Subject: Servo motor for packaging machines

Hello,

We sell drives and motors under our own brand through a web shop, mostly to builders and repairers of packaging machines. We need a brushless AC servo motor with a holding brake and an absolute multi-turn encoder. We expect to sell 8,000 a year.

It runs on our 400 V drive, which gives 4.8 A at standstill and 17.1 A peak. We need 5.8 N m at stall, 4.6 N m continuously at 4000 rpm (1.93 kW) and 18.3 N m peak, without a fan, in air at 40 °C. The brake must hold 9 N m and release at 24 V. The drive reads a PTC chain and a sine-cosine encoder fed with 7 to 12 V.

It must bolt to existing machines: the pilot and bolt circle of IEC flange FF115, 95 j6 and 115 mm, with the pilot 3.5 mm high and four M8 bolts. The shaft end is plain, 19 k6 by 40 mm, with an M6 centre thread 16 mm deep. Belts pull at mid shaft end with 990 N up to 1000 rpm and 620 N at 4000 rpm. Thrust reaches 160 N. Bearings should last 20,000 hours.

Motors sit side by side at 120 mm centres. Behind the mounting face there is 270 mm, and above the shaft axis 100 mm. One person fits it, so 8 kg at most. Machines are hosed down (IP65), and some gearboxes bring oil up to the motor's face. Power and signal cables have M23 plugs, and the fitter must be able to lead each one forward, back or to either side.

Parcels get dropped, and customers hammer couplings onto shafts. The packed motor must survive a 0.8 m drop. We want to repair returns: brake, encoder and bearings must be changeable without cutting a lead.

We can pay about 450 euros each. We assume you have the usual machine shop, winding and assembly, with suppliers for castings, forgings, sheet metal, extrusions, plastics, rubber, electronics, coatings and printing.

Regards,
Purchasing

## Design

**What the shaft asks for**

The belt load acts 20 mm in front of the mounting face. With bearing centres at 20.5 and 189 mm behind it, the front bearing carries 990 × 209 / 168.5 = 1,230 N. A 6205, rated at 14 kN, then lasts (14,000 / 1,230)³ million turns, about 24,600 hours at 1000 rpm. The 620 N at 4000 rpm gives nearly the same. The rear bearing sees only 240 N from the belt, so I chose a 6203; thrust, spring and blows follow in the check.

The shaft is C45 steel. Its most stressed section is the relief at the 19 mm end's shoulder, 18.4 mm across. Bending is 990 N × 20 mm, or 32 MPa, and peak torque adds 15 MPa of shear. Doubled for the notch, that makes 83 MPa together, against some 250 MPa of fatigue strength.

**Torque inside a 120 mm pitch**

A 99 mm flange fits the bolt circle and leaves air between neighbours. Inside it goes a 92 mm stator with a 45.6 mm bore and a 72 mm stack. Stall torque then needs 5.8 / (2π × 0.0228² × 0.072) = 25 kPa of shear at the bore, a reasonable level for a potted motor without a fan.

A distributed winding would run smoothly, but its crossing coil heads need some 30 mm at each end against 12 mm here. That adds 36 mm and breaks the 270 mm limit. So each of the twelve teeth carries its own coil, facing eight poles.

Loose tooth segments could be wound fuller. They also mean twelve joints to locate round the bore. At this price I take one stamped ring per layer and wind it by needle through 3 mm slot mouths. The cost is a lane left free of copper: the upper two wire layers have nine turns instead of fifteen.

Each coil has 48 turns of 0.8 mm wire. Four in series make 37 m a phase, or 1.25 ohm cold.

Eight poles and twelve teeth cog 24 times a turn, every 15 degrees. The magnets therefore stand in two rows, 7.5 degrees apart, so that the rows oppose each other. A 0.3 mm glass bandage holds them and leaves 0.5 mm of running gap to the steel.

**Getting the heat out**

At 4.6 N m the current is about 3.9 A, so the hot copper loses 3 × 3.9² × 1.25 × 1.4 = 80 W. With core, brake, seal and bearings I estimate 170 W. At an estimated 2.3 W/K into flange plate and air, the housing reaches 40 + 170 / 2.3 = 114 °C, and the winding about 123 °C.

That is why the stator is shrunk into aluminium and potted there, because air round the coil heads would insulate them. Heating the housing to 180 °C opens its 92 mm seat by 0.34 mm, against 0.18 mm of interference. Three 130 °C thermistors between the coils guard the winding.

**A body of four parts**

A single cast body would need a long core and a new die for every motor length. The middle is instead a 6063-T6 extrusion, sawn to 162 mm and bored at both ends. This choice serves the price. Its corners are relieved so that the M8 bolts and their key pass.

The front flange has a 13 mm plate and the rear housing has solid corner lobes. Both are too thick to pressure-cast soundly, so they are A356 from gravity dies, with 1 mm of stock on the machined faces. The thin rear cover suits a pressure die, in A380.

Each joint has a 5 mm spigot with a 1.5 mm O-ring squeezed by 0.35 mm. The shaft seal is fluoroelastomer, for the heat, with its open side outward against gearbox oil.

**Which bearing is fixed**

Aluminium outgrows the steel shaft by about 0.18 mm between the bearings, so one of them must slide. Fixing the front one is usual. It would let the brake's 0.3 mm gap open by some 0.17 mm when hot, because the brake is screwed to the housing 160 mm away.

I fix the rear bearing, right behind the brake. Its outer ring is shut between a shoulder and a shim under the brake's spigot. The front bearing slides in a through bore under a wave spring.

The bought permanent-magnet brake holds 9 N m without current, so the rotor is also held in the parcel.

**Two connectors that pass each other**

In line, a plug pointing forward from the rear connector would hit the front one. They stand 28 mm apart sideways and 33 mm lengthwise. Each turns through 270 degrees, which covers all four directions. One must sometimes be turned aside while the other swings.

**Leads that unplug**

A ring-shaped board behind the coils joins them, and phase and thermistor leads plug into it. A moulded guard keeps the leads off shaft and brake. The brake's own leads plug into a socket that reaches through the bearing wall.

The wired connector hood comes off under one set screw, and its plugs pass the lead bush end first. The power leads are ETFE-insulated. An earth lead runs to a rib in the housing, and a second earth goes on an M4 stud on the flange.

**Order of building**

1. The wound stator drops into the hot housing and is potted. The power connector is wired while the housing is open.
2. The rotor gets its magnets, bandage, brake hub and rear housing.
3. The wired housing slides over the rotor, then the front bearing is pressed on. The shaft's rear end rests on an anvil, so no force crosses the rear bearing.
4. Flange, spring, circlip and seal follow, then encoder, signal connector and cover.

For repair, the cover lifts at two screwdriver notches, and brake and encoder unplug. The 52 mm front bearing cannot pass the 45.6 mm stator, so it must be pulled before the rotor comes out.

**Check against the request**

- **Torque and speed:** to be tested. I estimate 18.6 N m at 17.1 A.
- **Continuous duty at 40 °C:** to be tested. The estimated 123 °C is only 7 K below the thermistors, and the heat of neighbours at 120 mm has still to be worked in. The encoder may reach 114 °C, so a 120 °C grade is specified.
- **Brake:** to be confirmed. The bought unit is rated for 9 N m without current and release at 24 V, but heat weakens magnet and coil, so its maker must confirm both at 114 °C.
- **Drive inputs:** met, with three PTC beads in series and a sine-cosine encoder for 7 to 12 V.
- **Bearing life:** to be confirmed. The belt alone gives about 24,600 hours at the front. The spring loads both bearings endways, at the rear on top of the 160 N thrust, so the life waits for the chosen spring's force, and for a sum of the grease's life at up to 114 °C.
- **Flange and shaft end:** met in size: pilot 95 × 3.5 mm, four 9 mm holes on 115 mm, shaft 19 × 40 mm, M6 16 mm deep. The drawings must add j6 and k6.
- **Width:** met for the motor itself. The flange is 99 mm, and 106 mm covers both connectors turned outward. A cable plug led sideways reaches over the neighbour, whose own connector stands 69 mm from the mouth; a layout with plug and cable bend must show whether they fit between.
- **Length:** met for the motor itself, 235.5 mm, or 239 mm with the signal connector turned back. That leaves about 30 mm, less than a usual straight M23 plug and its cable need.
- **Height above the axis:** met, 88 of 100 mm.
- **Mass:** met. The parts add up to 6.94 kg of the 8 kg allowed, so the specification states 7 kg.
- **IP65 and gearbox oil:** to be tested.
- **Cable directions:** missed. Each connector alone turns to all four, but a signal cable led back needs more than the 270 mm, a power cable probably too, and not every pair of directions goes together. With signal turned forward, for example, power cannot point to the signal connector's side. Is there more than 270 mm at that height, and which pairs of directions do your machines use? Unless your answers clear both points, the connectors must be rearranged before release. Places further forward then have to be worked out, and a spacing at which every pair of directions goes together. The model still has the present arrangement.
- **Parcel drop:** to be tested. The connectors and the shaft end stand proud, so the box's insert, not in the model yet, must hold the motor by flange and housing and keep them clear of the walls.
- **Hammer blows:** missed, and a weak spot, as they pass through the rear bearing's balls. The M6 thread lets a coupling be drawn on, every box is to hold an M6 stud with nut and thick washer for it, not yet modelled, and a label, drawn blank, is to warn against blows. Some customers will hammer all the same, so before release the rear bearing must pass a blow test. If it fails, a larger one has to be worked out, with its seats on the shaft and in the rear housing and the brake's spigot. The model still has the 6203.
- **Repair without cutting leads:** met for brake, encoder and bearings. The potted winding cannot be repaired.
- **Volume:** the dies, moulds and extrusion suit 8,000 a year.
- **Price:** not costed, which must be done against the 450 euros before release. The sawn extrusion and the one-piece stator rings serve it.

design.py (build123d, millimetres) builds the pieces and their assembly, and ends with product, the parts list, where each made piece names the folder of its shop programs. Its other words: bodies: what moves as one, the first standing still; joins: how the copies of a body hold; joints: a tree, each at 0 in the pose drawn; after: joints that move first; holds_by: the pair that keeps a setting, or hand, or load; flexible: thin and springy; stops: copies that meet at the end of a range; cables: drawn only; order: each copy with the way it comes from, and how far; show: about six seconds of the product at work; stands: false if it is held, hung or bolted down; mounted: what a wall, door or bench holds; in_place: wound, tied or threaded where it sits; carries: the load of its use; yearly: how many are made in a year; spec: the ratings, loads, sizes and flows of such a product; drives: what moves each axis; tools: tool points with their payload. Part 1 of 3:

FILE: design.py
"""Three-phase permanent magnet servo motor, 100 mm frame, with holding brake, multi-turn encoder and two M23 receptacles.

Pieces that lie round the shaft have their own z along it, toward the rear, and their own y up.
"""
from functools import cache
from math import asin, atan2, cos, degrees, radians, sin, sqrt, tan

from build123d import *


# Mounting face: IEC 60072-1 flange FF115, shaft end 19 k6 x 40 with a DIN 332 M6 centre hole
FLANGE, FLANGE_CORNER, PLATE = 99, 8, 13
PILOT, PILOT_HEIGHT = 95, 3.5
MOUNT_CIRCLE, MOUNT_HOLE = 115, 9
SHAFT_END, SHAFT_OUT = 19, 40
CENTRE_THREAD, CENTRE_DEPTH, CENTRE_MOUTH = 6, 16, 9.6
AXIS_Z = FLANGE / 2
MOUNT_XY = MOUNT_CIRCLE / 2 * cos(radians(45))

# Seams, from the flange face
HOUSING_X, REAR_X, COVER_X = 23, 185, 226.5
LENGTH = 235.5
HOUSING_LENGTH, REAR_LENGTH = REAR_X - HOUSING_X, COVER_X - REAR_X

# Section of the body
BODY, TOP_FLAT, LOBE_TOP, SHOULDER, RELIEF_R, EDGE_R = 98.5, 52, 46, 45.2, 8, 1.5
TOP, LEDGE = BODY / 2, MOUNT_XY - RELIEF_R
CROWN_R = (LEDGE ** 2 + (TOP - SHOULDER) ** 2) / (2 * (TOP - SHOULDER))

# Screws and dowels in the section's lobes
QUARTERS = ((1, 1), (-1, 1), (-1, -1), (1, -1))
LOBE_WIDE, LOBE_NARROW = 42.7, 28.5
FLANGE_SCREWS = [(i * x, j * y) for x, y in ((LOBE_WIDE, LOBE_NARROW), (LOBE_NARROW, LOBE_WIDE)) for i, j in QUARTERS]
COVER_SCREW, TIE_SCREW = (-41.5, 27.5), (-27.5, 40.5)  # one of each in every corner, a quarter turn apart
COVER_SCREWS, TIE_SCREWS = [[(x, y), (-y, x), (-x, -y), (y, -x)] for x, y in (COVER_SCREW, TIE_SCREW)]
DOWEL_AT, DOWEL, DOWEL_CLEAR, DOWEL_LENGTH, DOWEL_DEPTH = (22, -45), 3, 3.1, 8, 5
M3_CLEAR, M4_CLEAR, M4_CLOSE, M4_SINK, SINK_DEPTH = 3.2, 4.5, 4.3, 7.4, 4.5
EDGE_BREAK, SINK_BREAK_ARC = 0.3, 260  # a counterbore's chamfer stops short of the pilot
FLANGE_TAP, TIE_TAP, COVER_TAP = 13, 10, 9
TAP_DRILL, PITCH = {3: 2.5, 4: 3.3, 6: 5}, {3: 0.5, 4: 0.7, 6: 1}

# Earth stud
STUD_X, STUD_LENGTH, STUD_DEPTH, STUD_TAP, STUD_SPOT, STUD_FLOOR = 8.5, 18, 5, 5.3, 10, FLANGE / 2 - 0.5
WASHER, SMALL_WASHER, WASHER_THICK, SPRING_WASHER, NUT, NUT_FLATS = (4.3, 9), (3.2, 7), 0.8, 0.5, 3.2, 7

# Castings: stock for machining in the gravity die and in the pressure die, and a radius beyond their corners
STOCK, FINE_STOCK, CLEAR = 1, 0.5, 75
FLANGE_DRAFT, REAR_DRAFT, COVER_DRAFT, POCKET_DRAFT = 1.3, 0.75, 2.2, 2.5
RECESS, RECESS_FLOOR, HUB, HUB_FACE = 85, 7.5, 61, 1
FLANGE_WEB, FLANGE_WALL, FLANGE_RIBS, FLANGE_RIB, RIB_TOP = 5, 4, 8, 4, 26.5
SPIGOT, SPIGOT_PLAY, LEAD_IN, ROOT_R = 5, 0.04, 0.5, 1.5
CORD, GROOVE_AT, GROOVE_WIDTH, GROOVE_DEPTH = 1.5, 1.5, 2, 1.15  # O-rings
REAR_BORE, BOSS, BOSS_END, BEARING_WINDOW, POST = 88, 48, 12.5, 35, 7.6
COVER_RIM, COVER_EDGE, COVER_LUG, COVER_RECESS = 5, 1, 2.5, 5
COVER_WALL, COVER_DOME = 2.5, 80
PRY_NOTCH, PRY_DEPTH, PRY_AT, PRY_ANGLES = 8, 1.5, 50, (45, 225)  # for a screwdriver, outside the O-ring

# Inside of the housing and the rear housing: a flat roof keeps the receptacles' threads blind
EXTRUDED_BORE, BOARD_ROOM, BOARD_ROOM_END, SPIGOT_ROOM = 86.8, 90, 146, SPIGOT + 0.3
ROOF, ROOF_END, ROOF_DRAFT = 40.5, 31, 1.5
EARTH_RIB, EARTH_RIB_FROM, KEY_RIB, KEY_RIB_FROM, KEY_ANGLE = 7, 37.2, 3, 40.5, 270
EARTH_AT, EARTH_ANGLE, EARTH_X, EARTH_TAP, RIB_CUTTER, RIB_CUT, RIB_CUT_TO = 40.3, 20, 173.5, 7, 8, 13, 43.85

# Shaft seal, then the bearings as bore, outside, width, and the rings' parting
SEAL_X, SEAL_WIDTH, SEAL_FIT, GARTER_AT, GARTER, GARTER_WIRE = 1.5, 7, 0.2, 2.75, 30.1, 1.8
TRACK, TRACK_END = 24.8, 11  # the lip's track is 0.2 under the seat, so that the bearing passes clear over it
FRONT_BEARING, REAR_BEARING = (25, 52, 15, 33.9), (17, 40, 12, 24.7)
RACEWAY = 1.5
FRONT_BEARING_X, REAR_BEARING_X, BEARING_FIT = 13, 183, 0.01  # seats k5
SHIM, HUB_SHIM, BEARING_SHIM = 0.5, (22.1, 30), (28, 39.9)  # DIN 988, picked in tenths to set the brake's gap and to clamp the rear bearing
BORE_CLIP, BORE_CLIP_GROOVE, BORE_CLIP_WIDTH = 2, 55, 2.15  # DIN 472 52
BORE_CLIP_X = SEAL_X + SEAL_WIDTH
WAVES, WAVE_STRIP, WAVE_BORE, WAVE_RIM = 4, 0.5, 45, 51.4
HUB_BACK = 29.5  # the flange's bore runs through: it slides over the front bearing, which floats as the motor warms
REAR_SEAT = REAR_BEARING_X + REAR_BEARING[2] - REAR_X

# Stator core
# It is shrunk into the housing at 180 C. The seat is H6, so the fit is 0.158 at least, and 0.06 is left with housing and core at 115 and 120 C.
TEETH, FIRST_TOOTH, SHEET, SHEETS, STACK_X = 12, -45, 0.35, 206, 44
STACK = SHEETS * SHEET
STACK_END = STACK_X + STACK
TOOTH_ANGLES = [FIRST_TOOTH + k * 360 / TEETH for k in range(TEETH)]
STATOR, SHRINK_FIT, STATOR_BORE = 92, 0.18, 45.6
TOOTH, SHOE, YOKE, SLOT_GAP, SLOT_R, APEX_R = 7.5, 23.9, 41, 3, 0.5, 3
PEG, PEG_FIT, PEG_AT, PEG_LENGTH = 1.5, 0.06, 43.3, 3
BACK_GROOVE, BACK_GROOVE_AT = 3, 46.5  # clocks the core on the winder and in the housing

# Winding
# The wire has grade 2 enamel for inverters. Each layer nests in the last, and the upper two are short:
# that leaves a lane of 2.9 mm from the slot's mouth to the yoke, for a needle 2.2 wide and then for the resin between the phases.
LINER, LINER_R, LINER_OUT, LINER_FROM = 0.25, 0.3, 3, SHOE + SLOT_R
WIRE, ENAMEL, WIRE_PITCH, LAYER_TURNS, LAYER_LIFT, COIL_PLAY = 0.8, 0.035, 0.9, (15, 15, 9, 9), 0.12, 0.04
WIRE_R = WIRE / 2 + ENAMEL
LAYERS = [TOOTH / 2 + LINER + WIRE_PITCH / 2 + k * WIRE_PITCH * sin(radians(60)) for k in range(len(LAYER_TURNS))]
FIRST_ROW, COIL_STRAIGHT = YOKE - LINER - WIRE_PITCH / 2, STACK + 2 * LINER_OUT
LAST_ROWS = [FIRST_ROW - (turns - 0.5) * WIRE_PITCH for turns in LAYER_TURNS]
TAIL_AT, JOG, JOG_ANGLE, JOG_R = 42, 1, 45, 1.2
COIL_START, COIL_FINISH = (TAIL_AT, -LAYERS[0]), (TAIL_AT, LAYERS[-1])

# End discs and potting
DISC, DISC_HEIGHT, DISC_DRAFT, DISC_PLAY, CHEEK_HEIGHT, TAIL_GROOVE = 89, 12, 0.6, 0.03, 9.5, 1
DISC_POCKET, DISC_POCKET_AT = (13.5, 4.6, 4.7), 33
GATE_FLAT = DISC / 2 - 0.6  # the gate's vestige stays inside the rim, clear of the housing
BOARD_PEG, BOARD_PEG_AT, BOARD_PEG_LENGTH, BOARD_PEGS = 2, (42.5, 1.2), 3.4, 3
POTTING_FROM, POTTING_TO = 31, 132

# Link board, thermistors and their plugs
BOARD_BORE, BOARD_THICK, TAIL_OUT = 47, 1.6, 1
BOARD_X, TAIL_END = STACK_END + DISC_HEIGHT, STACK / 2 + DISC_HEIGHT + BOARD_THICK + TAIL_OUT
PTC, PTC_SLEEVE, PTC_LENGTH, PTC_LEG, PTC_LEGS, PTC_AT = 2, 0.4, 10, 0.35, 1.3, 28.2
PTC_SOCKET_ANGLE, *PTC_ANGLES = [a + 180 / TEETH for a in TOOTH_ANGLES[6:10]]
PHASE_AT, PHASE_ANGLE, PHASE_PITCH, SMALL_PITCH = 30, TOOTH_ANGLES[1], 5, 2.5
PHASE_PLUG, SMALL_PLUG = (5.4, 14.6, 9), (2.8, 5.8, 8)  # across the row, along it, high
PHASE_SOCKET, PTC_SOCKET, BRAKE_SOCKET, SOCKET_FLANGE = (7.4, 16.6, 8.5), (4, 7.4, 6.5), (4, 7.4, 21), (13, 1.1)
PHASE_PLUG_IN, SMALL_PLUG_IN, SOCKET_PLAY = 5.5, 5, 0.1
TAIL_HOLE, PHASE_HOLE, PTC_HOLE, SMALL_HOLE = 1.2, 1.4, 0.6, 0.9

# Lead guard: it walls the leads off from shaft and armature, and holds the brake's socket, which reaches through the bearing wall
GUARD_WALL, GUARD_NECK, GUARD_BORE, GUARD_STEP_X, GUARD_END_X, GUARD_DRAFT, GUARD_PLAY = 1.1, 46.8, 70.4, 145, 179.8, 0.55, 0.2
GUARD_RIB, GUARD_RIB_LENGTH, GUARD_ROOT_R, HOLDER_LENGTH, HOLDER_SLIT = 1.5, 20, 0.6, 8, 3.4
BRAKE_SOCKET_AT, BRAKE_SOCKET_ANGLE, BRAKE_SOCKET_X, WINDOW = 38.8, 135, 170, (5, 11)
BRAKE_LEADS_AT, BRAKE_LEADS_ANGLE, BRAKE_LEADS_HOLE = 30, 160, 7

# Leads: lanes are a radius and an angle, entries lie in the mouth of the lead bush
PHASE_LEAD, BRAKE_LEAD, PTC_LEAD, SIGNAL_LEAD = 1.8, 1.2, 1.1, 0.9
LANE_X, PHASE_LANES, PTC_LANES = 149, [(42, 42), (40, 40), (38, 38)], [(39, 51), (38, 47)]
PHASE_BENDS, PTC_BENDS, PTC_LOOP = (10.6, 8.2, 5.7), (3.8, 5.1), 57
PHASE_ENTRIES, PTC_ENTRIES, BRAKE_ENTRIES, EARTH_ENTRY = [(-5.5, 3.5), (-1.5, 5.5), (0.5, 1.5)], [(-5, -1.5), (-4.5, 2)], [(-1.5, -5.5), (1, -5.5)], (1, 4)
LUG_THICK, LUG_LENGTH, LUG_BARREL, LUG_TURN = 0.8, 10, 1.6, 7
BUSH_BORE, BUSH_HEAD, BUSH_END, BUSH_PLAY = 15, 1.6, 9, 0.2

# Rotor, 3.2 kg cm2 with the brake's armature
# The magnets are crowned and their rows skewed, which leaves 0.03 N m of cogging. The press fit strains the sheets to 210 MPa of 320.
POLES, ROTOR, ROTOR_SEAT, PRESS_FIT, SKEW, ROTOR_SHEET, PACK_SHEETS = 8, 36, 27, 0.03, 7.5, 0.5, 72
PACK = PACK_SHEETS * ROTOR_SHEET
PACKS_END = STACK_X + 2 * PACK
MAGNET, MAGNET_ARC, MAGNET_CROWN, GLUE_LINE, BANDAGE = 4, 41, 16, 0.03, 0.3
RIB, RIB_HEIGHT = 1, 0.8
TONGUE, TONGUE_PLAY, TONGUE_WAY = 4, 0.1, 1.4
BALANCE, BALANCE_THICK, BALANCE_FIT = ROTOR + 2 * MAGNET, 4, 0.05
BALANCE_BORE = ROTOR_SEAT + PRESS_FIT - BALANCE_FIT  # H6; the rings go on at 180 C and stay tight on the hot rotor
PUTTY_POCKETS, PUTTY_AT, PUTTY_POCKET, PUTTY_DEPTH = 12, 18, (4, 6), 2.2
COLLAR, WAIST, HUB_SEAT, HUB_FIT, NECK = 32, 24, 22, 0.02, 21
HUB_X, HUB_LENGTH, SHAFT_TAIL = 146, 22, 198
KEY, KEY_LENGTH, KEYWAY_DEPTH, HUB_KEYWAY = 6, 14, 3.5, 2.8  # DIN 6885 A
HUB_CLIP, TAIL_CLIP = (21, 1.2), (16.2, 1)  # DIN 471 22 and 17: groove and thickness
TAPER, TAPER_TIP, TAPER_LENGTH, TAIL_MOUTH, TAIL_TAP = 8, 6, 6, 8.8, 13.5  # encoder cone 1:3

# Brake
# The magnet pulls the armature on with 1080 N, or with 200 N across the open gap. At 24 V the coil's 520 ampere-turns
# drive its flux across the narrow bypass between the poles, and 5 N are left against the flat spring.
BRAKE, BRAKE_BORE, BRAKE_LENGTH, BRAKE_GAP, BRAKE_X = 70, 36, 26, 0.3, REAR_X - SPIGOT
BRAKE_CIRCLE, BRAKE_BACK, BRAKE_TAP, BRAKE_MAGNET, BRAKE_MAGNET_BORE = 60, 9, 8.5, 2, 49
INNER_POLE, OUTER_POLE, INNER_FACE, OUTER_FACE, BYPASS, BRAKE_COIL, BRAKE_COIL_SUNK = 46, 62, 39, 61, 0.45, 9, 1.5
ARMATURE, ARMATURE_THICK, BRAKE_SPRING, HUB_NECK, HUB_FLANGE = 65, 3.5, 0.4, 32, 48
ARMATURE_X = BRAKE_X - BRAKE_LENGTH - BRAKE_GAP - ARMATURE_THICK

# Encoder
ENCODER, ENCODER_X, ENCODER_CASE, ENCODER_LENGTH, ENCODER_WALL = 36.5, 201, 16, 28, 1.2
JOURNAL, JOURNAL_LENGTH, CODE_DISC, CODE_DISC_AT, ENCODER_SEAT = 12, 10, 30, 13, 15
PLUG, PLUG_AT, PLUG_HEIGHT, PLUG_KEY_AT, PLUG_PITCH = (9.9, 9, 3.3), 12, 4.1, -4, 1.1
ARM, ARM_WIDTH, ARM_SCREWS, ARM_TAP = 0.3, 14, 52, 7
POSTS_R = ARM_SCREWS / 2 + 6

# Receptacles: M23 x 1, base with M3 screws on a 19.8 square
POWER_AT, SIGNAL_AT = (167.5, 14), (200.5, -14)  # 28 apart, so that a plug passes the other elbow
POWER_TURN, SIGNAL_TURN, POWER_FROM, SIGNAL_FROM, SWIVEL_RANGE = 60, 35, -180, 0, 270
BASE, BASE_HEIGHT, BASE_LUG, BASE_SCREWS, BASE_TAP = 25, 7.3, 3.5, 19.8, 5.3
PAD, PAD_CORNER, PAD_HEIGHT = 26.4, 2, TOP - 0.5
ELBOW, ELBOW_TOP, NOSE_HEIGHT, NOSE_ROOT, NOSE_END, NOSE = 28, 39.2, 25.3, 19, 37, 23
NOSE_RING_AT, NOSE_GROOVE, THREAD_FROM, THREAD_TURNS = 20.9, 1.8, 23, 8
INSERT, INSERT_BACK, INSERT_FACE, SHROUD, PIN_RING, SEAM = 18, 12, 28.5, 20, 0.3, 0.3
SIGNAL_BOSS, SIGNAL_BOSS_HEIGHT, SIGNAL_SEAL, SIGNAL_SQUEEZE, SIGNAL_KEY = 16.4, 1.5, 3.2, 0.15, (1.6, 0.8)
POWER_PIN, CONTROL_PIN, SIGNAL_PIN = (2, 3), (1, 1.8), (1, 1.2)  # tip and barrel
PIN_BACK, EARTH_SPRING, EARTH_SPRING_AT = 18, (1.4, 0.4, 5), 20  # the crimps lie 6 deep in the insert, and a spring earths the shell
POWER_PINS = [(0, 0), (5.8, 25), (5.8, 90), (5.8, 155)]
CONTROL_PINS = [(6.3, 207 + 42 * k) for k in range(4)]
SIGNAL_WAYS = [(6, 290 + 40 * k) for k in range(9)] + [(2.7, 30 + 120 * k) for k in range(3)]
SIGNAL_PINS = [SIGNAL_WAYS[k] for k in (0, 1, 2, 3, 5, 6, 9, 10)]
PHASE_WIRING, PTC_WIRING, BRAKE_WIRING, ENCODER_WIRING = (3, 2, 1), (1, 0), (2, 3), (2, 1, 3, 0, 6, 7, 4, 5)  # the pin of each lead

# Their swivels: a slit spring ring catches the stem and brakes it, and two blocks end the turn
LEAD_HOLE, LEAD_HOLE_DEPTH, BUSH_SEAT, BUSH_SEAT_DEPTH = 17.5, 14, 19, 3.2
TUBE, TUBE_BORE, NECK_SEAT, NOSE_SEAT, SWIVEL_PLAY = 17.4, 15.4, 21, 20.5, 0.03
SLEEVE, SLEEVE_AT, SLEEVE_THICK, SLEEVE_GAP = 22, 1.7, 0.8, 20
STOP_FROM, STOP_TO, STOP_ARC = 2.6, 4.2, (360 - SWIVEL_RANGE) / 2
SWIVEL_RING_AT, BASE_GROOVE = 5.8, 20

# The hood hides the base's screws, so it comes off: it sits on a spigot of the stem, under a set screw
HOOD_SEAT, HOOD_SEAT_END, HOOD_RING_AT, SET_SCREW_AT, SET_SCREW_TIP = 19.4, 15, 13.3, 10.2, 9

# Labels
FOIL = 0.2
RATING_PLATE, RATING_X, RATING_DROP = (74, 35), 142, 1
HEAT_LABEL, HEAT_RISE, TEST_LABEL, TEST_DROP, SIDE_LABELS_X = 25, 7.5, 16, 19, 207
SHOCK_LABEL, SHOCK_X = 26, 40
EARTH_LABEL, EARTH_LABEL_AT = 12.5, (9, 13.5)

ON_END, FROM_BACK, OUTWARD = (Align.CENTER, Align.CENTER, Align.MIN), (Align.CENTER, Align.MIN, Align.CENTER), (Align.MIN, Align.CENTER)


def polar(radius, angle):
    return radius * cos(radians(angle)), radius * sin(radians(angle))


def slope(length, angle):
    return length * tan(radians(angle))


def outline(*corners):
    """A closed outline through (x, y) or (x, y, corner radius)."""
    with BuildSketch() as sketch:
        Polygon(*[c[:2] for c in corners], align=None)
        for x, y, radius in (c for c in corners if len(c) > 2):
            fillet(sketch.vertices().sort_by_distance((x, y, 0))[0], radius)
    return sketch.sketch


def half_section(*corners):
    """Half the section of a round piece, as (radius, z) or (radius, z, corner radius)."""
    return Plane.XZ * outline(*corners)


def band(inner, outer, start, end):
    """Half the section of a plain ring, by its diameters."""
    return half_section((inner / 2, start), (outer / 2, start), (outer / 2, end), (inner / 2, end))


def drilled(diameter, depth):
    """Half the section of a blind hole that runs down from z = 0 and ends in the drill's point."""
    return half_section((0, 0), (diameter / 2, 0), (diameter / 2, -depth), (0, -depth - slope(diameter / 2, 20)))


@cache
def tapped(size, depth):
    """A blind thread, drilled two pitches deeper."""
    with BuildPart() as hole:
        revolve(drilled(TAP_DRILL[size], depth + 2 * PITCH[size]))
        revolve(band(0, size, -depth, 0))
    return hole.part


def facing_front(x, y, z):
    """The place of a hole that is drilled from the front."""
    return Location((x, y, z), (180, 0, 0))


def facing_up(x, height, z):
    """The place of a hole that is drilled from above."""
    return Location((x, height, z), (-90, 0, 0))


def base_screws(y, x):
    return [(y + i * BASE_SCREWS / 2, x + j * BASE_SCREWS / 2) for i, j in QUARTERS]


@cache
def body_section():
    """Flat top and bottom, crowned sides, corners relieved for the mounting bolts."""
    with BuildSketch() as section:
        Rectangle(BODY + 1, 2 * LEDGE)
        for side in (1, -1):
            with Locations((side * (TOP - CROWN_R), 0)):
                Circle(CROWN_R, mode=Mode.INTERSECT)
        half = [(LEDGE, -LOBE_TOP), (LEDGE, LOBE_TOP), (TOP_FLAT / 2, TOP), (-TOP_FLAT / 2, TOP)]
        Polygon(*half, *[(-x, -y) for x, y in half], align=None)
        fillet([v for v in section.vertices() if abs(v.X) < MOUNT_XY and abs(v.Y) < MOUNT_XY], RELIEF_R)
        fillet([v for v in section.vertices() if abs(v.Y) > LOBE_TOP - 0.1 or abs(v.X) > SHOULDER - 0.1], EDGE_R)
    return section.sketch


@cache
def receptacle_pad():
    """What is cut into the top for a receptacle: its seat, the stepped hole for the leads and four blind threads."""
    r, hole = BUSH_SEAT / 2, LEAD_HOLE / 2
    with BuildPart() as pad:
        with BuildSketch():
            RectangleRounded(PAD, PAD, PAD_CORNER)
        extrude(amount=2 * STOCK)
        revolve(half_section((0, 0), (r + 0.3, 0), (r, -0.3), (r, -BUSH_SEAT_DEPTH), (hole, -BUSH_SEAT_DEPTH), (hole, -LEAD_HOLE_DEPTH), (0, -LEAD_HOLE_DEPTH)))
        with GridLocations(BASE_SCREWS, BASE_SCREWS, 2, 2):
            add(tapped(3, BASE_TAP))
    return pad.part


def cast_spigot(bore, root, way, stock):
    """Half the section of a spigot as cast, on a joint face that is cut back to z = root; it points along way."""
    r, foot = bore / 2 + stock, 1.5 * stock
    steps = [(0, 0), (r + foot + 0.3, 0), (r + foot + 0.3, stock), (r + 0.2, stock, foot), (r, SPIGOT + stock), (0, SPIGOT + stock)]
    return half_section(*[(radius, root + way * z, *corner) for radius, z, *corner in steps])


def spigot_cut(bore, root, way, inner=0):
    """Half the section of what is turned off that spigot; its end is faced in to the radius inner."""
    r, low = (bore - SPIGOT_PLAY) / 2, bore / 2 - GROOVE_DEPTH
    steps = [(CLEAR, 0), (r, 0), (r, GROOVE_AT), (low, GROOVE_AT), (low, GROOVE_AT + GROOVE_WIDTH), (r, GROOVE_AT + GROOVE_WIDTH),
             (r, SPIGOT - LEAD_IN), (r - LEAD_IN, SPIGOT), (inner, SPIGOT), (inner, SPIGOT + STOCK), (CLEAR, SPIGOT + STOCK)]
    return half_section(*[(radius, root + way * z) for radius, z in steps])


@cache
def dowel_hole(pressed):
    """Reamed where the dowel is pressed in, drilled clear where it only clocks a spigot."""
    with BuildPart() as hole:
        if pressed:
            revolve(drilled(DOWEL - 0.1, DOWEL_DEPTH + 0.7))
            revolve(band(0, DOWEL, -DOWEL_DEPTH, 0))
        else:
            revolve(drilled(DOWEL_CLEAR, DOWEL_DEPTH - 1))
    return hole.part


# ---------------------------------------------------------------- housing parts

@cache
def cast_front_flange():
    """The flange as it leaves the gravity die, parted at the back of its plate."""
    front, face, hub_face, hub_back = -PILOT_HEIGHT - STOCK, -STOCK, HUB_FACE - STOCK, HUB_BACK + STOCK
    wall, hub, bore = STATOR / 2 - FLANGE_WALL, HUB / 2, FRONT_BEARING[1] / 2 - STOCK
    with BuildPart() as pockets:  # between the ribs behind the web
        with BuildSketch(Plane.XY.offset(RIB_TOP)) as mouths:
            Circle(wall - 0.3)
            Circle(hub + 0.4, mode=Mode.SUBTRACT)
            with PolarLocations(wall, FLANGE_RIBS):
                Rectangle(wall, FLANGE_RIB, mode=Mode.SUBTRACT)
            fillet(mouths.vertices(), 2 * ROOT_R)
        extrude(amount=RECESS_FLOOR + FLANGE_WEB - RIB_TOP, taper=POCKET_DRAFT)
        fillet(pockets.edges().group_by(Axis.Z)[0], ROOT_R)
    with BuildPart() as casting:
        with BuildSketch(Plane.XY.offset(PLATE)):
            RectangleRounded(FLANGE, FLANGE, FLANGE_CORNER)
        extrude(amount=face - PLATE, taper=FLANGE_DRAFT)
        extrude(Plane.XY.offset(PLATE) * body_section(), amount=HOUSING_X + STOCK - PLATE, taper=FLANGE_DRAFT)
        revolve(half_section((0, front), (PILOT / 2 + STOCK, front), (PILOT / 2 + STOCK + 0.2, face), (0, face)))
        revolve(cast_spigot(STATOR, HOUSING_X, 1, STOCK))
        revolve(half_section((0, RIB_TOP), (wall - 0.2, RIB_TOP), (wall, hub_back), (0, hub_back)), mode=Mode.SUBTRACT)
        revolve(half_section((0, RIB_TOP), (hub + 0.2, RIB_TOP), (hub, hub_back), (0, hub_back)))
        revolve(half_section((0, front), (RECESS / 2, front), (RECESS / 2 - 0.6, RECESS_FLOOR, 2.5), (hub + 0.4, RECESS_FLOOR, ROOT_R), (hub, hub_face), (bore, hub_face),
                             (bore - 1, hub_back), (0, hub_back)), mode=Mode.SUBTRACT)
        add(pockets.part, mode=Mode.SUBTRACT)
    return casting.part


def make_front_flange():
    pilot, past_hub, bore = PILOT / 2, HUB / 2 + 1, FRONT_BEARING[1] / 2
    hole, sink = MOUNT_HOLE / 2, M4_SINK / 2
    with BuildPart() as sink_edge:
        revolve(Rot(0, 0, -SINK_BREAK_ARC / 2) * half_section((0, 0), (sink + EDGE_BREAK, 0), (0, sink + EDGE_BREAK)), revolution_arc=SINK_BREAK_ARC)
    with BuildPart() as mount_hole:
        revolve(half_section((0, 0), (hole + EDGE_BREAK, 0), (hole, EDGE_BREAK), (hole, PLATE - EDGE_BREAK), (hole + EDGE_BREAK, PLATE), (0, PLATE)))
    with BuildPart() as flange:
        add(cast_front_flange())
        revolve(spigot_cut(STATOR, HOUSING_X, 1, past_hub), mode=Mode.SUBTRACT)
        revolve(half_section((CLEAR, 0), (pilot, 0), (pilot, LEAD_IN - PILOT_HEIGHT), (pilot - LEAD_IN, -PILOT_HEIGHT), (past_hub, -PILOT_HEIGHT), (past_hub, HUB_FACE),
                             (bore + LEAD_IN, HUB_FACE), (bore, HUB_FACE + LEAD_IN), (bore, HUB_BACK - LEAD_IN), (bore + LEAD_IN, HUB_BACK), (past_hub, HUB_BACK),
                             (past_hub, HUB_BACK + STOCK), (0, HUB_BACK + STOCK), (0, -PILOT_HEIGHT - STOCK), (CLEAR, -PILOT_HEIGHT - STOCK)), mode=Mode.SUBTRACT)
        revolve(band(0, BORE_CLIP_GROOVE, BORE_CLIP_X, BORE_CLIP_X + BORE_CLIP_WIDTH), mode=Mode.SUBTRACT)
        with PolarLocations(MOUNT_CIRCLE / 2, 4, 45):
            add(mount_hole.part, mode=Mode.SUBTRACT)
        with Locations(*[facing_front(x, y, 0) for x, y in FLANGE_SCREWS]):
            CounterBoreHole(M4_CLEAR / 2, sink, SINK_DEPTH, HOUSING_X)
        with Locations(*[Location(spot, degrees(atan2(*spot[::-1]))) for spot in FLANGE_SCREWS]):
            add(sink_edge.part, mode=Mode.SUBTRACT)
        with Locations((*DOWEL_AT, HOUSING_X)):
            add(dowel_hole(pressed=False), mode=Mode.SUBTRACT)
        with Locations(facing_up(0, STUD_FLOOR, STUD_X)):
            Cylinder(STUD_SPOT / 2, STOCK, align=ON_END, mode=Mode.SUBTRACT)  # stays bare of paint
            add(tapped(4, STUD_TAP), mode=Mode.SUBTRACT)
    return flange.part


def extruded_bore():
    """Under a flat roof, with a rib for the earth lug and another that keys the lead guard."""
    with BuildSketch() as bore:
        Circle(EXTRUDED_BORE / 2)
        with Locations((0, ROOF)):
            Rectangle(BODY, TOP, align=(Align.CENTER, Align.MIN), mode=Mode.SUBTRACT)
        for width, tip, angle in ((EARTH_RIB, EARTH_RIB_FROM, EARTH_ANGLE), (KEY_RIB, KEY_RIB_FROM, KEY_ANGLE)):
            with PolarLocations(tip, 1, angle):
                RectangleRounded(TOP, width, width / 3, align=OUTWARD, mode=Mode.SUBTRACT)
        fillet([v for v in bore.vertices() if Vector(v).length > EXTRUDED_BORE / 2 - 0.1 and v.Y < ROOF - 0.1 and v.Y], 0.6)
    return bore.sketch


def make_housing():
    seat, room, bore = STATOR / 2, BOARD_ROOM / 2, REAR_BORE / 2
    shoulder, room_end, step = STACK_END - HOUSING_X, BOARD_ROOM_END - HOUSING_X, HOUSING_LENGTH - SPIGOT_ROOM
    with BuildPart() as housing:
        extrude(body_section(), amount=HOUSING_LENGTH)
        extrude(extruded_bore(), amount=HOUSING_LENGTH, mode=Mode.SUBTRACT)
        revolve(half_section((0, 0), (seat + LEAD_IN, 0), (seat, 2 * LEAD_IN), (seat, shoulder), (room, shoulder), (room, room_end), (0, room_end)), mode=Mode.SUBTRACT)
        revolve(half_section((0, step), (bore, step), (bore, HOUSING_LENGTH - 2 * LEAD_IN), (bore + LEAD_IN, HOUSING_LENGTH), (0, HOUSING_LENGTH)), mode=Mode.SUBTRACT)
        with Locations(*[facing_front(x, y, 0) for x, y in FLANGE_SCREWS]):
            add(tapped(4, FLANGE_TAP), mode=Mode.SUBTRACT)
        with Locations(*[(x, y, HOUSING_LENGTH) for x, y in TIE_SCREWS]):
            add(tapped(4, TIE_TAP), mode=Mode.SUBTRACT)
        with Locations(facing_front(*DOWEL_AT, 0), Location((*DOWEL_AT, HOUSING_LENGTH))):
            add(dowel_hole(pressed=True), mode=Mode.SUBTRACT)
        with Locations(facing_up(POWER_AT[1], PAD_HEIGHT, POWER_AT[0] - HOUSING_X)):
            add(receptacle_pad(), mode=Mode.SUBTRACT)
        with BuildSketch(Plane.XY.offset(EARTH_X - HOUSING_X)):  # the earth rib is cut back for the lug, and stays bare of paint
            with PolarLocations(RIB_CUT_TO - RIB_CUT, 1, EARTH_ANGLE):
                RectangleRounded(RIB_CUT, RIB_CUT, RIB_CUTTER / 2, align=OUTWARD)
        extrude(amount=REAR_X - EARTH_X, mode=Mode.SUBTRACT)
        with Locations((*polar(EARTH_AT, EARTH_ANGLE), EARTH_X - HOUSING_X)):
            add(tapped(3, EARTH_TAP), mode=Mode.SUBTRACT)
    return housing.part


@cache
def cast_rear_housing():
    """The rear housing as it leaves the gravity die, parted at its joint face: bearing wall, boss and encoder chamber."""
    front, back, top = -SPIGOT - STOCK, REAR_LENGTH + STOCK, BOSS_END + STOCK
    bore, mouth, window = REAR_BEARING[1] / 2 - STOCK, REAR_BORE / 2 - STOCK, BEARING_WINDOW / 2 - STOCK
    with BuildPart() as chamber:
        revolve(half_section((0, back), (mouth, back), (mouth - 1.2, 4, 3), (mouth - 5.5, 0, 3), (BOSS / 2 + 0.7, 0, ROOT_R), (BOSS / 2, top), (0, top)))
        with GridLocations(ARM_SCREWS, 1, 2, 1):
            Cone(POST / 2 + slope(top, POCKET_DRAFT), POST / 2, top, align=ON_END, mode=Mode.SUBTRACT)
        extrude(Plane.YZ * outline((ROOF - slope(ROOF_END, ROOF_DRAFT), 0), (TOP, 0), (TOP, ROOF_END), (ROOF, ROOF_END, 1)), amount=mouth, both=True, mode=Mode.SUBTRACT)
    with BuildPart() as casting:
        extrude(Plane.XY.offset(-STOCK) * body_section(), amount=back + STOCK, taper=REAR_DRAFT)
        with BuildSketch(Plane.XY.offset(-STOCK)):  # stock for the receptacle's seat
            with Locations((SIGNAL_AT[1], PAD_HEIGHT - STOCK / 2)):
                Rectangle(PAD - 1, 4 * STOCK)
        extrude(amount=SIGNAL_AT[0] - REAR_X + PAD / 2, taper=REAR_DRAFT)
        revolve(cast_spigot(REAR_BORE, 0, -1, STOCK))
        add(chamber.part, mode=Mode.SUBTRACT)
        revolve(half_section((0, front), (bore, front), (bore - 0.7, REAR_SEAT - STOCK, 1), (window, REAR_SEAT - STOCK), (window - 0.2, top), (0, top)), mode=Mode.SUBTRACT)
    return casting.part


def make_rear_housing():
    bore, window, mouth, step = REAR_BEARING[1] / 2, BEARING_WINDOW / 2, REAR_BORE / 2, REAR_LENGTH - SPIGOT - 1
    with BuildPart() as rear:
        add(cast_rear_housing())
        revolve(spigot_cut(REAR_BORE, 0, -1), mode=Mode.SUBTRACT)
        revolve(half_section((0, -SPIGOT), (bore + LEAD_IN, -SPIGOT), (bore, LEAD_IN - SPIGOT), (bore, REAR_SEAT), (window, REAR_SEAT), (window, BOSS_END),
                             (POSTS_R, BOSS_END), (POSTS_R, step), (mouth, step), (mouth, REAR_LENGTH - 2 * LEAD_IN), (mouth + LEAD_IN, REAR_LENGTH),
                             (CLEAR, REAR_LENGTH), (CLEAR, REAR_LENGTH + STOCK), (0, REAR_LENGTH + STOCK)), mode=Mode.SUBTRACT)
        with Locations(*[(x, y, REAR_LENGTH) for x, y in TIE_SCREWS]):
            CounterBoreHole(M4_CLOSE / 2, M4_SINK / 2, SINK_DEPTH, REAR_LENGTH)
        with Locations(*[(x, y, REAR_LENGTH) for x, y in COVER_SCREWS]):
            add(tapped(4, COVER_TAP), mode=Mode.SUBTRACT)
        with PolarLocations(BRAKE_CIRCLE / 2, 4, 45):
            Hole(M4_CLEAR / 2, SPIGOT)
        with Locations((0, 0, BOSS_END)), GridLocations(ARM_SCREWS, 1, 2, 1):
            add(tapped(3, ARM_TAP), mode=Mode.SUBTRACT)
        with PolarLocations(BRAKE_LEADS_AT, 1, BRAKE_LEADS_ANGLE):
            Hole(BRAKE_LEADS_HOLE / 2, SPIGOT)
        with BuildSketch(), PolarLocations(BRAKE_SOCKET_AT, 1, BRAKE_SOCKET_ANGLE):
            SlotOverall(*WINDOW[::-1], rotation=90)
        extrude(amount=SPIGOT, both=True, mode=Mode.SUBTRACT)
        with Locations(facing_front(*DOWEL_AT, 0)):
            add(dowel_hole(pressed=False), mode=Mode.SUBTRACT)
        with Locations(facing_up(SIGNAL_AT[1], PAD_HEIGHT, SIGNAL_AT[0] - REAR_X)):
            add(receptacle_pad(), mode=Mode.SUBTRACT)
        with Locations(facing_up(SIGNAL_AT[1], PAD_HEIGHT, 0)):
            Box(PAD, PAD, 2 * STOCK, align=ON_END, mode=Mode.SUBTRACT)  # the seat runs out at the joint face
    return rear.part


@cache
def cast_rear_cover():
    """The cover as it leaves the pressure die, parted at its joint face."""
    front, crown, dome = -SPIGOT - FINE_STOCK, LENGTH - COVER_X, COVER_DOME / 2
    with BuildPart() as recess:  # round a screw's head, open to the corner
        with BuildSketch(Plane.XY.offset(COVER_LUG)):
            with Locations((COVER_SCREW[0] - COVER_RECESS, COVER_SCREW[1] + COVER_RECESS / 2)):
                RectangleRounded(4 * COVER_RECESS - 1, 3 * COVER_RECESS, COVER_RECESS - 1)
        extrude(amount=COVER_RIM, taper=-7)
    with BuildPart() as casting:
        with BuildSketch(Plane.XY.offset(-FINE_STOCK)):
            add(body_section())
            offset(amount=-slope(REAR_LENGTH + STOCK, REAR_DRAFT))
        extrude(amount=COVER_RIM + FINE_STOCK - COVER_EDGE, taper=COVER_DRAFT)
        extrude(casting.faces().sort_by(Axis.Z)[-1], amount=COVER_EDGE, taper=30)
        with PolarLocations(0, 4):
            add(recess.part, mode=Mode.SUBTRACT)
        revolve(half_section((0, COVER_RIM / 2), (dome + 2, COVER_RIM / 2), (dome - 4, crown, 3), (0, crown)))
        revolve(cast_spigot(REAR_BORE, 0, -1, FINE_STOCK))
        revolve(half_section((0, front), (dome + 0.6, front), (dome, 1.5, 2), (dome - 5, crown - COVER_WALL, ROOT_R), (0, crown - COVER_WALL)), mode=Mode.SUBTRACT)
    return casting.part


def make_rear_cover():
    with BuildPart() as cover:
        add(cast_rear_cover())
        revolve(spigot_cut(REAR_BORE, 0, -1), mode=Mode.SUBTRACT)
        with Locations(*COVER_SCREWS):
            Hole(M4_CLOSE / 2, COVER_RIM)
        with Locations(*[polar(PRY_AT, a) for a in PRY_ANGLES]):
            Cylinder(PRY_NOTCH / 2, PRY_DEPTH, align=ON_END, mode=Mode.SUBTRACT)
    return cover.part


# ---------------------------------------------------------------- rotor

def undercut(radius, shoulder, way):
    """A DIN 509 relief at the foot of a shoulder, on the side that way points to."""
    return [(radius, shoulder + way * 2.5), (radius - 0.3, shoulder + way * 1.4), (radius - 0.3, shoulder)][::-way]


def shaft_profile():
    """The shaft's outside as (radius, z), from the drive end to the encoder end."""
    end, front, rear = SHAFT_END / 2, (FRONT_BEARING[0] + BEARING_FIT) / 2, (REAR_BEARING[0] + BEARING_FIT) / 2
    seat, hub, collar_x = (ROTOR_SEAT + PRESS_FIT) / 2, (HUB_SEAT + HUB_FIT) / 2, FRONT_BEARING_X + FRONT_BEARING[2]
    seat_x, seat_end, hub_x, hub_end = STACK_X - BALANCE_THICK, ROTOR_SEAT_END, HUB_X - SHIM, HUB_X + HUB_LENGTH + 4
    return [(end - 1, -SHAFT_OUT), (end, 1 - SHAFT_OUT), *undercut(end, 0, -1), (TRACK / 2 - 0.5, 0), (TRACK / 2, 1.2), (TRACK / 2, TRACK_END), (front, TRACK_END + 1),
            *undercut(front, collar_x, -1), (COLLAR / 2 - 0.5, collar_x), (COLLAR / 2, collar_x + 0.5), (COLLAR / 2, seat_x),
            *undercut(seat, seat_x, 1), (seat, seat_end - 1.5), (seat - 0.5, seat_end),
            (WAIST / 2, seat_end), (WAIST / 2, hub_x), *undercut(hub, hub_x, 1), (hub, hub_end - 1), (NECK / 2, hub_end),
            (NECK / 2, REAR_BEARING_X), *undercut(rear, REAR_BEARING_X, 1), (rear, SHAFT_TAIL - 0.7), (rear - 0.4, SHAFT_TAIL)]


CLIP_GROOVES = [(HUB_X + HUB_LENGTH + SHIM, *HUB_CLIP), (REAR_BEARING_X + REAR_BEARING[2], *TAIL_CLIP)]
KEY_X, ROTOR_SEAT_END = HUB_X + HUB_LENGTH / 2, PACKS_END + BALANCE_THICK + 2
TONGUE_FROM, TONGUE_TO = STACK_X - 0.3, ROTOR_SEAT_END + 1


def make_shaft():
    with BuildPart() as shaft:
        revolve(half_section((0, -SHAFT_OUT), *shaft_profile(), (TAPER / 2, SHAFT_TAIL), (TAPER_TIP / 2, SHAFT_TAIL - TAPER_LENGTH), (0, SHAFT_TAIL - TAPER_LENGTH)))
        for start, root, thick in CLIP_GROOVES:
            revolve(band(root, COLLAR, start, start + thick + 0.1), mode=Mode.SUBTRACT)
        with Locations(facing_front(0, 0, -SHAFT_OUT)):
            add(tapped(CENTRE_THREAD, CENTRE_DEPTH), mode=Mode.SUBTRACT)
        for end, mouth, way in ((-SHAFT_OUT, CENTRE_MOUTH, 1), (SHAFT_TAIL, TAIL_MOUTH, -1)):
            revolve(half_section((0, end), (mouth / 2, end), (0, end + way * slope(mouth / 2, 60))), mode=Mode.SUBTRACT)
        with Locations((0, 0, SHAFT_TAIL)):
            add(tapped(3, TAIL_TAP), mode=Mode.SUBTRACT)
        with BuildSketch(Plane(facing_up(0, HUB_SEAT / 2 - KEYWAY_DEPTH, KEY_X))):
            SlotOverall(KEY_LENGTH, KEY, rotation=90)
        extrude(amount=KEY, mode=Mode.SUBTRACT)
        with BuildSketch(Plane(facing_up(0, ROTOR_SEAT / 2 - TONGUE_WAY, (TONGUE_FROM + TONGUE_TO) / 2))):
            SlotCenterToCenter(TONGUE_TO - TONGUE_FROM, TONGUE + TONGUE_PLAY, rotation=90)
        extrude(amount=KEY, mode=Mode.SUBTRACT)
    return shaft.part


def rotor_sheet():
    """Eight seats for the magnets between low ribs, and a tongue for the shaft's keyway.

    The tongue lies half the skew off a pole, so the second pack is skewed by turning it over.
    """
    with BuildSketch() as sheet:
        Circle(ROTOR / 2)
        with PolarLocations(ROTOR / 2 - RIB_HEIGHT / 2, POLES, 180 / POLES):
            RectangleRounded(3 * RIB_HEIGHT, RIB, 0.3)
        Circle(ROTOR_SEAT / 2, mode=Mode.SUBTRACT)
        with PolarLocations(ROTOR_SEAT / 2, 1, SKEW / 2):
            RectangleRounded(2 * (TONGUE_WAY - TONGUE_PLAY), TONGUE, 0.3)
    return sheet.sketch


def make_rotor_lamination():
    with BuildPart() as lamination:
        extrude(rotor_sheet(), amount=ROTOR_SHEET)
    return lamination.part


def make_magnet():
    with BuildPart() as magnet:
        revolve(Rot(0, 0, -MAGNET_ARC / 2) * band(ROTOR + 2 * GLUE_LINE, ROTOR + 2 * MAGNET + 1, 0.1, PACK - 0.1), revolution_arc=MAGNET_ARC)
        with Locations((ROTOR / 2 + MAGNET - MAGNET_CROWN, 0)):
            Cylinder(MAGNET_CROWN, PACK, align=ON_END, mode=Mode.INTERSECT)
    return magnet.part


def make_ring(inner, outer, length):
    with BuildPart() as ring:
        revolve(band(inner, outer, 0, length))
    return ring.part


@cache
def cast_balance_ring():
    """The pockets take balancing putty."""
    bore, rim = ROTOR_SEAT / 2 - FINE_STOCK, BALANCE / 2
    with BuildPart() as pocket:
        with BuildSketch():
            RectangleRounded(*PUTTY_POCKET, 1.2)
        extrude(amount=-PUTTY_DEPTH, taper=7)
        fillet(pocket.edges().group_by(Axis.Z)[0], 0.6)
    with BuildPart() as casting:
        revolve(half_section((bore - 0.15, 0), (rim, 0), (rim - 0.12, BALANCE_THICK), (bore + 0.2, BALANCE_THICK)))
        with Locations((0, 0, BALANCE_THICK)), PolarLocations(PUTTY_AT, PUTTY_POCKETS):
            add(pocket.part, mode=Mode.SUBTRACT)
    return casting.part


def make_balance_ring():
    bore = BALANCE_BORE / 2
    with BuildPart() as ring:
        add(cast_balance_ring())
        revolve(half_section((0, 0), (bore, 0), (bore, BALANCE_THICK - LEAD_IN), (bore + LEAD_IN, BALANCE_THICK), (0, BALANCE_THICK)), mode=Mode.SUBTRACT)
    return ring.part


# ---------------------------------------------------------------- stator

def turned(point, angle):
    return tuple(Vector(*point).rotate(Axis.Z, angle))[:2]


def both_sides(side, yoke, radius):
    """The corners of a slot or its liner, between the tooth on +x and the next, from those of one side."""
    mirrored = [(*turned((x, -y), 360 / TEETH), *r) for x, y, *r in side[::-1]]
    return [*side, (yoke, slope(yoke, 180 / TEETH), radius), *mirrored]


def slot_corners():
    mouth = lambda x: (x, slope(x, 180 / TEETH) - SLOT_GAP / 2 / cos(radians(180 / TEETH)))
    return both_sides([mouth(STATOR_BORE / 2 - 3), (*mouth(SHOE), 0.25), (SHOE, TOOTH / 2, SLOT_R), (YOKE, TOOTH / 2, SLOT_R)], YOKE, APEX_R)


def peg_holes():
    """Behind every other tooth."""
    return [polar(PEG_AT, k * 360 / TEETH) for k in range(1, TEETH, 2)]


@cache
def slotted_ring():
    with BuildSketch() as ring:
        Circle((STATOR + SHRINK_FIT) / 2)
        Circle(STATOR_BORE / 2, mode=Mode.SUBTRACT)
        with PolarLocations(0, TEETH):
            add(outline(*slot_corners()), mode=Mode.SUBTRACT)
    return ring.sketch


def make_stator_lamination():
    with BuildPart() as lamination:
        with BuildSketch():
            add(slotted_ring())
            with Locations((BACK_GROOVE_AT, 0)):
                Circle(BACK_GROOVE / 2, mode=Mode.SUBTRACT)
            with Locations(*peg_holes()):
                Circle(PEG / 2, mode=Mode.SUBTRACT)
        extrude(amount=SHEET)
    return lamination.part


def make_slot_liner():
    """Lines both flanks and the yoke of a slot, behind the shoes, and stands past the stack as far as the end discs' ledges."""
    flank, yoke = TOOTH / 2, YOKE - LINER
    outside = both_sides([(LINER_FROM, flank), (YOKE, flank, LINER_R + LINER)], YOKE, APEX_R)
    inside = both_sides([(LINER_FROM, flank + LINER), (yoke, flank + LINER, LINER_R)], yoke, APEX_R - LINER)
    with BuildPart() as liner:
        extrude(outline(*outside, *inside[::-1]), amount=COIL_STRAIGHT / 2, both=True)
    return liner.part


def spider(tooth, yoke):
    """The yoke and the teeth, without their shoes."""
    with BuildSketch() as sketch:
        Circle(DISC / 2)
        RegularPolygon(yoke, TEETH, major_radius=False, rotation=180 / TEETH, mode=Mode.SUBTRACT)
        with PolarLocations(LINER_FROM, TEETH):
            Rectangle(YOKE + 1 - LINER_FROM, tooth, align=OUTWARD)
    return sketch.sketch


@cache
def disc_top():
    """An end disc above its ledge: the rim, and on each tooth a round core for the wire and a cheek that stays out of the needle's lane."""
    ledge, rise, core, cheek = Plane.XY.offset(LINER_OUT), DISC_HEIGHT - LINER_OUT, LAYERS[0] - WIRE_R - COIL_PLAY, LAST_ROWS[0] - WIRE_R - COIL_PLAY
    lane = lambda x: slope(x, 180 / TEETH) - SLOT_GAP / 2 - 0.1
    with BuildPart() as tooth:
        extrude(ledge * outline((LINER_FROM, -lane(LINER_FROM)), (cheek, -lane(cheek)), (cheek, lane(cheek)), (LINER_FROM, lane(LINER_FROM))),
                amount=CHEEK_HEIGHT - LINER_OUT, taper=DISC_DRAFT)
        with BuildSketch(Plane.YZ.offset(cheek - 1)):
            with BuildLine():
                ThreePointArc((core, LINER_OUT), (0, LINER_OUT + core - 0.05), (-core, LINER_OUT))
                Line((-core, LINER_OUT), (core, LINER_OUT))
            make_face()
        extrude(amount=YOKE + 1.5 - cheek, dir=(1, 0, 0))
    with BuildPart() as top:
        revolve(half_section((0, LINER_OUT), (DISC / 2, LINER_OUT), (DISC / 2 - slope(rise, DISC_DRAFT), DISC_HEIGHT), (0, DISC_HEIGHT)))
        with BuildSketch(ledge):
            RegularPolygon(FIRST_ROW + WIRE_R + COIL_PLAY, TEETH, major_radius=False, rotation=180 / TEETH)
        extrude(amount=rise, taper=-DISC_DRAFT, mode=Mode.SUBTRACT)
        with PolarLocations(0, TEETH):
            add(tooth.part)
    return top.part


@cache
def tail_grooves():
    """They hold a coil's two tails upright under their holes in the link board."""
    floor, inner = LINER_OUT + 0.6, FIRST_ROW - WIRE_PITCH / 2
    with BuildPart() as grooves:
        with BuildSketch(Plane.XY.offset(floor)):
            with Locations(*[(inner, y) for _, y in (COIL_START, COIL_FINISH)]):
                Rectangle(TAIL_AT + WIRE_PITCH / 2 - inner, TAIL_GROOVE, align=OUTWARD)
        extrude(amount=DISC_HEIGHT - floor, taper=-DISC_DRAFT)
    return grooves.part


def board_pegs():
    return [turned(BOARD_PEG_AT, k * 360 / BOARD_PEGS) for k in range(BOARD_PEGS)]

def make_end_disc():
    """Pegged to the core. Its ledge shuts the liners in, and three tapered pegs lead the link board onto the tails."""
    peg, guide = (PEG + PEG_FIT) / 2, BOARD_PEG / 2
    with BuildPart() as pocket:
        with BuildSketch():
            SlotOverall(*DISC_POCKET[:2])
        extrude(amount=DISC_POCKET[2], taper=7)
    with BuildPart() as core_peg:
        revolve(half_section((0, 0), (peg, 0), (peg, LEAD_IN - PEG_LENGTH), (peg - 0.25, -PEG_LENGTH), (0, -PEG_LENGTH)))
    with BuildPart() as board_peg:
        revolve(half_section((0, 0), (guide, 0), (guide - 0.05, BOARD_THICK), (guide / 2, BOARD_PEG_LENGTH), (0, BOARD_PEG_LENGTH)))
    with BuildPart() as disc:
        extrude(spider(TOOTH - 2 * DISC_PLAY, YOKE + DISC_PLAY), amount=LINER_OUT)
        add(disc_top())
        with PolarLocations(0, TEETH):
            add(tail_grooves(), mode=Mode.SUBTRACT)
        with PolarLocations(DISC_POCKET_AT, TEETH):
            add(pocket.part, mode=Mode.SUBTRACT)
        extrude(half_section((GATE_FLAT, 0), (DISC, 0), (DISC, DISC_HEIGHT), (GATE_FLAT - slope(DISC_HEIGHT - LINER_OUT, DISC_DRAFT), DISC_HEIGHT), (GATE_FLAT, LINER_OUT)),
                amount=DISC / 2, both=True, mode=Mode.SUBTRACT)
        with Locations(*peg_holes()):
            add(core_peg.part)
        with Locations(*[(*spot, DISC_HEIGHT) for spot in board_pegs()]):
            add(board_peg.part)
    return disc.part


def coil_runs():
    """Where the wire runs along the stack and how far, in the order of winding: each half turn moves on half a wire,
    and each layer goes back over the last, which it crosses on the end discs."""
    layers = [[FIRST_ROW - k * WIRE_PITCH / 2 for k in range(2 * turns)] for turns in LAYER_TURNS]
    return [(x, LAYERS[layer] * (1 if k % 2 else -1), COIL_STRAIGHT / 2 + layer * LAYER_LIFT)
            for layer, rows in enumerate(layers) for k, x in enumerate(rows[::-1] if layer % 2 else rows)]


def make_coil():
    """One wire. Both tails step out into the end disc's rim."""
    runs, low = coil_runs(), COIL_STRAIGHT / 2 + JOG
    high = low + (TAIL_AT - FIRST_ROW) / tan(radians(JOG_ANGLE))
    with BuildPart() as coil:
        with BuildLine():
            for tail, (x, y, end) in ((COIL_START, runs[0]), (COIL_FINISH, runs[-1])):
                FilletPolyline((*tail, TAIL_END), (*tail, high), (x, y, low), (x, y, -end), radius=JOG_R)
            for k, (here, there, after) in enumerate(zip(runs, runs[1:], [*runs[2:], None])):
                way = 1 if k % 2 else -1
                TangentArc((*here[:2], way * there[2]), (*there[:2], way * there[2]), tangent=(0, 0, way))
                if after:
                    Line((*there[:2], way * there[2]), (*there[:2], -way * after[2]))
        with BuildSketch(Plane.XY.offset(TAIL_END)):
            with Locations(COIL_START):
                Circle(WIRE_R)
        sweep()
    return coil.part


def tails():
    return [turned(tail, a) for a in TOOTH_ANGLES for tail in (COIL_START, COIL_FINISH)]


def row(count, pitch):
    return [(0, (k - (count - 1) / 2) * pitch) for k in range(count)]


def socket_pins(radius, angle, count, pitch):
    return [turned((radius, y), angle) for _, y in row(count, pitch)]


def ptc_legs(angle):
    return [polar(PTC_AT + k * PTC_LEGS / 2, angle) for k in (1, -1)]


PHASE_PADS, PTC_PADS = socket_pins(PHASE_AT, PHASE_ANGLE, 3, PHASE_PITCH), socket_pins(PTC_AT, PTC_SOCKET_ANGLE, 2, SMALL_PITCH)
PEG_HOLES = [turned(spot, FIRST_TOOTH) for spot in board_pegs()]


def make_link_board():
    holes = {TAIL_HOLE: tails(), PHASE_HOLE: PHASE_PADS, SMALL_HOLE: PTC_PADS, PTC_HOLE: [leg for a in PTC_ANGLES for leg in ptc_legs(a)], BOARD_PEG + 0.1: PEG_HOLES}
    with BuildPart() as board:
        with BuildSketch():
            Circle(DISC / 2)
            Circle(BOARD_BORE / 2, mode=Mode.SUBTRACT)
            for diameter, spots in holes.items():
                with Locations(*spots):
                    Circle(diameter / 2, mode=Mode.SUBTRACT)
        extrude(amount=BOARD_THICK)
    return board.part


def make_thermistor():
    with BuildPart() as ptc:
        revolve(half_section((0, -PTC_LENGTH), (PTC / 2, -PTC_LENGTH, 0.6), (PTC / 2, 0), (0, 0)))
        with GridLocations(PTC_LEGS, 1, 2, 1):
            Cylinder(PTC_LEG / 2, TAIL_END - STACK / 2, align=ON_END)
    return ptc.part


def make_thermistor_sleeve():
    """Shut at its tip, it covers bead and legs up to the board."""
    bore, rim, tip = PTC / 2, PTC / 2 + PTC_SLEEVE, -PTC_LENGTH - PTC_SLEEVE
    with BuildPart() as sleeve:
        revolve(half_section((0, tip), (rim, tip, 1), (rim, DISC_HEIGHT), (bore, DISC_HEIGHT), (bore, -PTC_LENGTH, 0.6), (0, -PTC_LENGTH)))
    return sleeve.part


def make_potting():
    """Own z from the front of the stack. Cast round a mandrel with the stator in the housing, it fills the lanes between the phases
    and the slots' mouths, and buries the coil ends and the link board. The resin among the turns and over the discs' gates is left out"""
    front, back, board, tip = POTTING_FROM - STACK_X, POTTING_TO - STACK_X, BOARD_X - STACK_X, STACK - PTC_LENGTH - PTC_SLEEVE
    bore, teeth = STATOR_BORE / 2 + 0.05, Rot(0, 0, FIRST_TOOTH)
    with BuildPart() as coil_room:
        for layer in (1, 3):
            start, radius = LAST_ROWS[layer] - WIRE_R - 2 * COIL_PLAY, LAYERS[layer] + WIRE_R + COIL_PLAY
            with BuildSketch(Plane.YZ.offset(start)):
                with Locations((0, STACK / 2)):
                    SlotCenterToCenter(COIL_STRAIGHT + 2 * layer * LAYER_LIFT, 2 * radius, rotation=90)
            extrude(amount=YOKE + 0.2 - start)
        with Locations((0, 0, STACK)):
            add(tail_grooves())
    with BuildPart() as potting:
        revolve(half_section((bore, front), (STATOR / 2, front), (STATOR / 2, STACK / 2), (BOARD_ROOM / 2, STACK / 2), (BOARD_ROOM / 2, back), (bore, back)))
        extrude(teeth * slotted_ring(), amount=STACK, mode=Mode.SUBTRACT)
        extrude(teeth * Pos(0, 0, -LINER_OUT) * spider(TOOTH + 2 * LINER, YOKE - LINER - 0.1), amount=COIL_STRAIGHT, mode=Mode.SUBTRACT)
        with Locations(teeth * facing_front(0, 0, 0), teeth * Pos(0, 0, STACK)):
            add(disc_top(), mode=Mode.SUBTRACT)
        with PolarLocations(0, TEETH, FIRST_TOOTH):
            add(coil_room.part, mode=Mode.SUBTRACT)
        revolve(band(BOARD_BORE, DISC + 0.1, board, board + BOARD_THICK), mode=Mode.SUBTRACT)
        with Locations(*[teeth * facing_front(x, -y, -DISC_HEIGHT) for x, y in board_pegs()], *[(*spot, board) for spot in PEG_HOLES]):
            Cylinder(BOARD_PEG / 2, BOARD_PEG_LENGTH, align=ON_END, mode=Mode.SUBTRACT)
        with Locations(*[(*spot, board) for spot in tails()]):
            Cylinder(WIRE_PITCH / 2, BOARD_THICK + TAIL_OUT, align=ON_END, mode=Mode.SUBTRACT)
        with Locations(*[(*polar(PTC_AT, a), tip) for a in PTC_ANGLES]):
            Cylinder(PTC / 2 + PTC_SLEEVE, board + BOARD_THICK + TAIL_OUT - tip, align=ON_END, mode=Mode.SUBTRACT)
        for radius, angle, (across, along, _) in ((PHASE_AT, PHASE_ANGLE, PHASE_SOCKET), (PTC_AT, PTC_SOCKET_ANGLE, PTC_SOCKET)):
            with Locations((0, 0, board)), PolarLocations(radius, 1, angle):
                Box(across, along, back - board, align=ON_END, mode=Mode.SUBTRACT)
    return potting.part


# ---------------------------------------------------------------- wiring inside the housing

@cache
def keyed_block(across, along, high, play=0):
    """A plug, or with play its room in the socket: one corner is cut off, so that it goes in one way only."""
    x, y, cut = (across + play) / 2, (along + play) / 2, across / 3
    with BuildPart() as block:
        extrude(outline((-x, -y), (x, -y), (x, y), (cut - x, y), (-x, y - cut)), amount=high)
    return block.part


def make_plug(size):
    with BuildPart() as plug:
        add(keyed_block(*size))
        chamfer(plug.edges().group_by(Axis.Z)[0], 0.4)
    return plug.part


def socket(size, plug, depth):
    with BuildPart() as body:
        with BuildSketch():
            RectangleRounded(*size[:2], 0.5)
        extrude(amount=size[2])
        with Locations((0, 0, size[2] - depth)):
            add(keyed_block(*plug, SOCKET_PLAY), mode=Mode.SUBTRACT)
    return body.part


def make_board_socket(size, plug, depth, ways, pitch, hole):
    with BuildPart() as header:
        add(socket(size, plug, depth))
        with Locations(*[facing_front(*spot, 0) for spot in row(ways, pitch)]):
            Cylinder(hole / 2 - 0.12, BOARD_THICK, align=ON_END)
    return header.part


def make_brake_socket():
    """Its flange is shut in between the guard's holder and the bearing wall."""
    width, thick = SOCKET_FLANGE
    with BuildPart() as body:
        add(socket(BRAKE_SOCKET, SMALL_PLUG, SMALL_PLUG_IN))
        chamfer(body.faces().sort_by(Axis.Z)[-1].outer_wire().edges(), 0.3)
        with Locations((0, 0, GUARD_END_X - BRAKE_SOCKET_X - thick)):
            Box(BRAKE_SOCKET[0], width, thick, align=ON_END)
    return body.part


GUARD_STEP, GUARD_END = GUARD_STEP_X - POTTING_TO, GUARD_END_X - POTTING_TO


def guard_inside():
    """The corners of the guard's inside as (radius, z), from the potting to the bearing wall."""
    neck, bore, floor = GUARD_NECK / 2, GUARD_BORE / 2, GUARD_STEP + GUARD_WALL
    return [(neck, 0), (neck + slope(floor, GUARD_DRAFT), floor, 0.8), (bore, floor, 0.6), (bore + slope(GUARD_END - floor, GUARD_DRAFT), GUARD_END)]
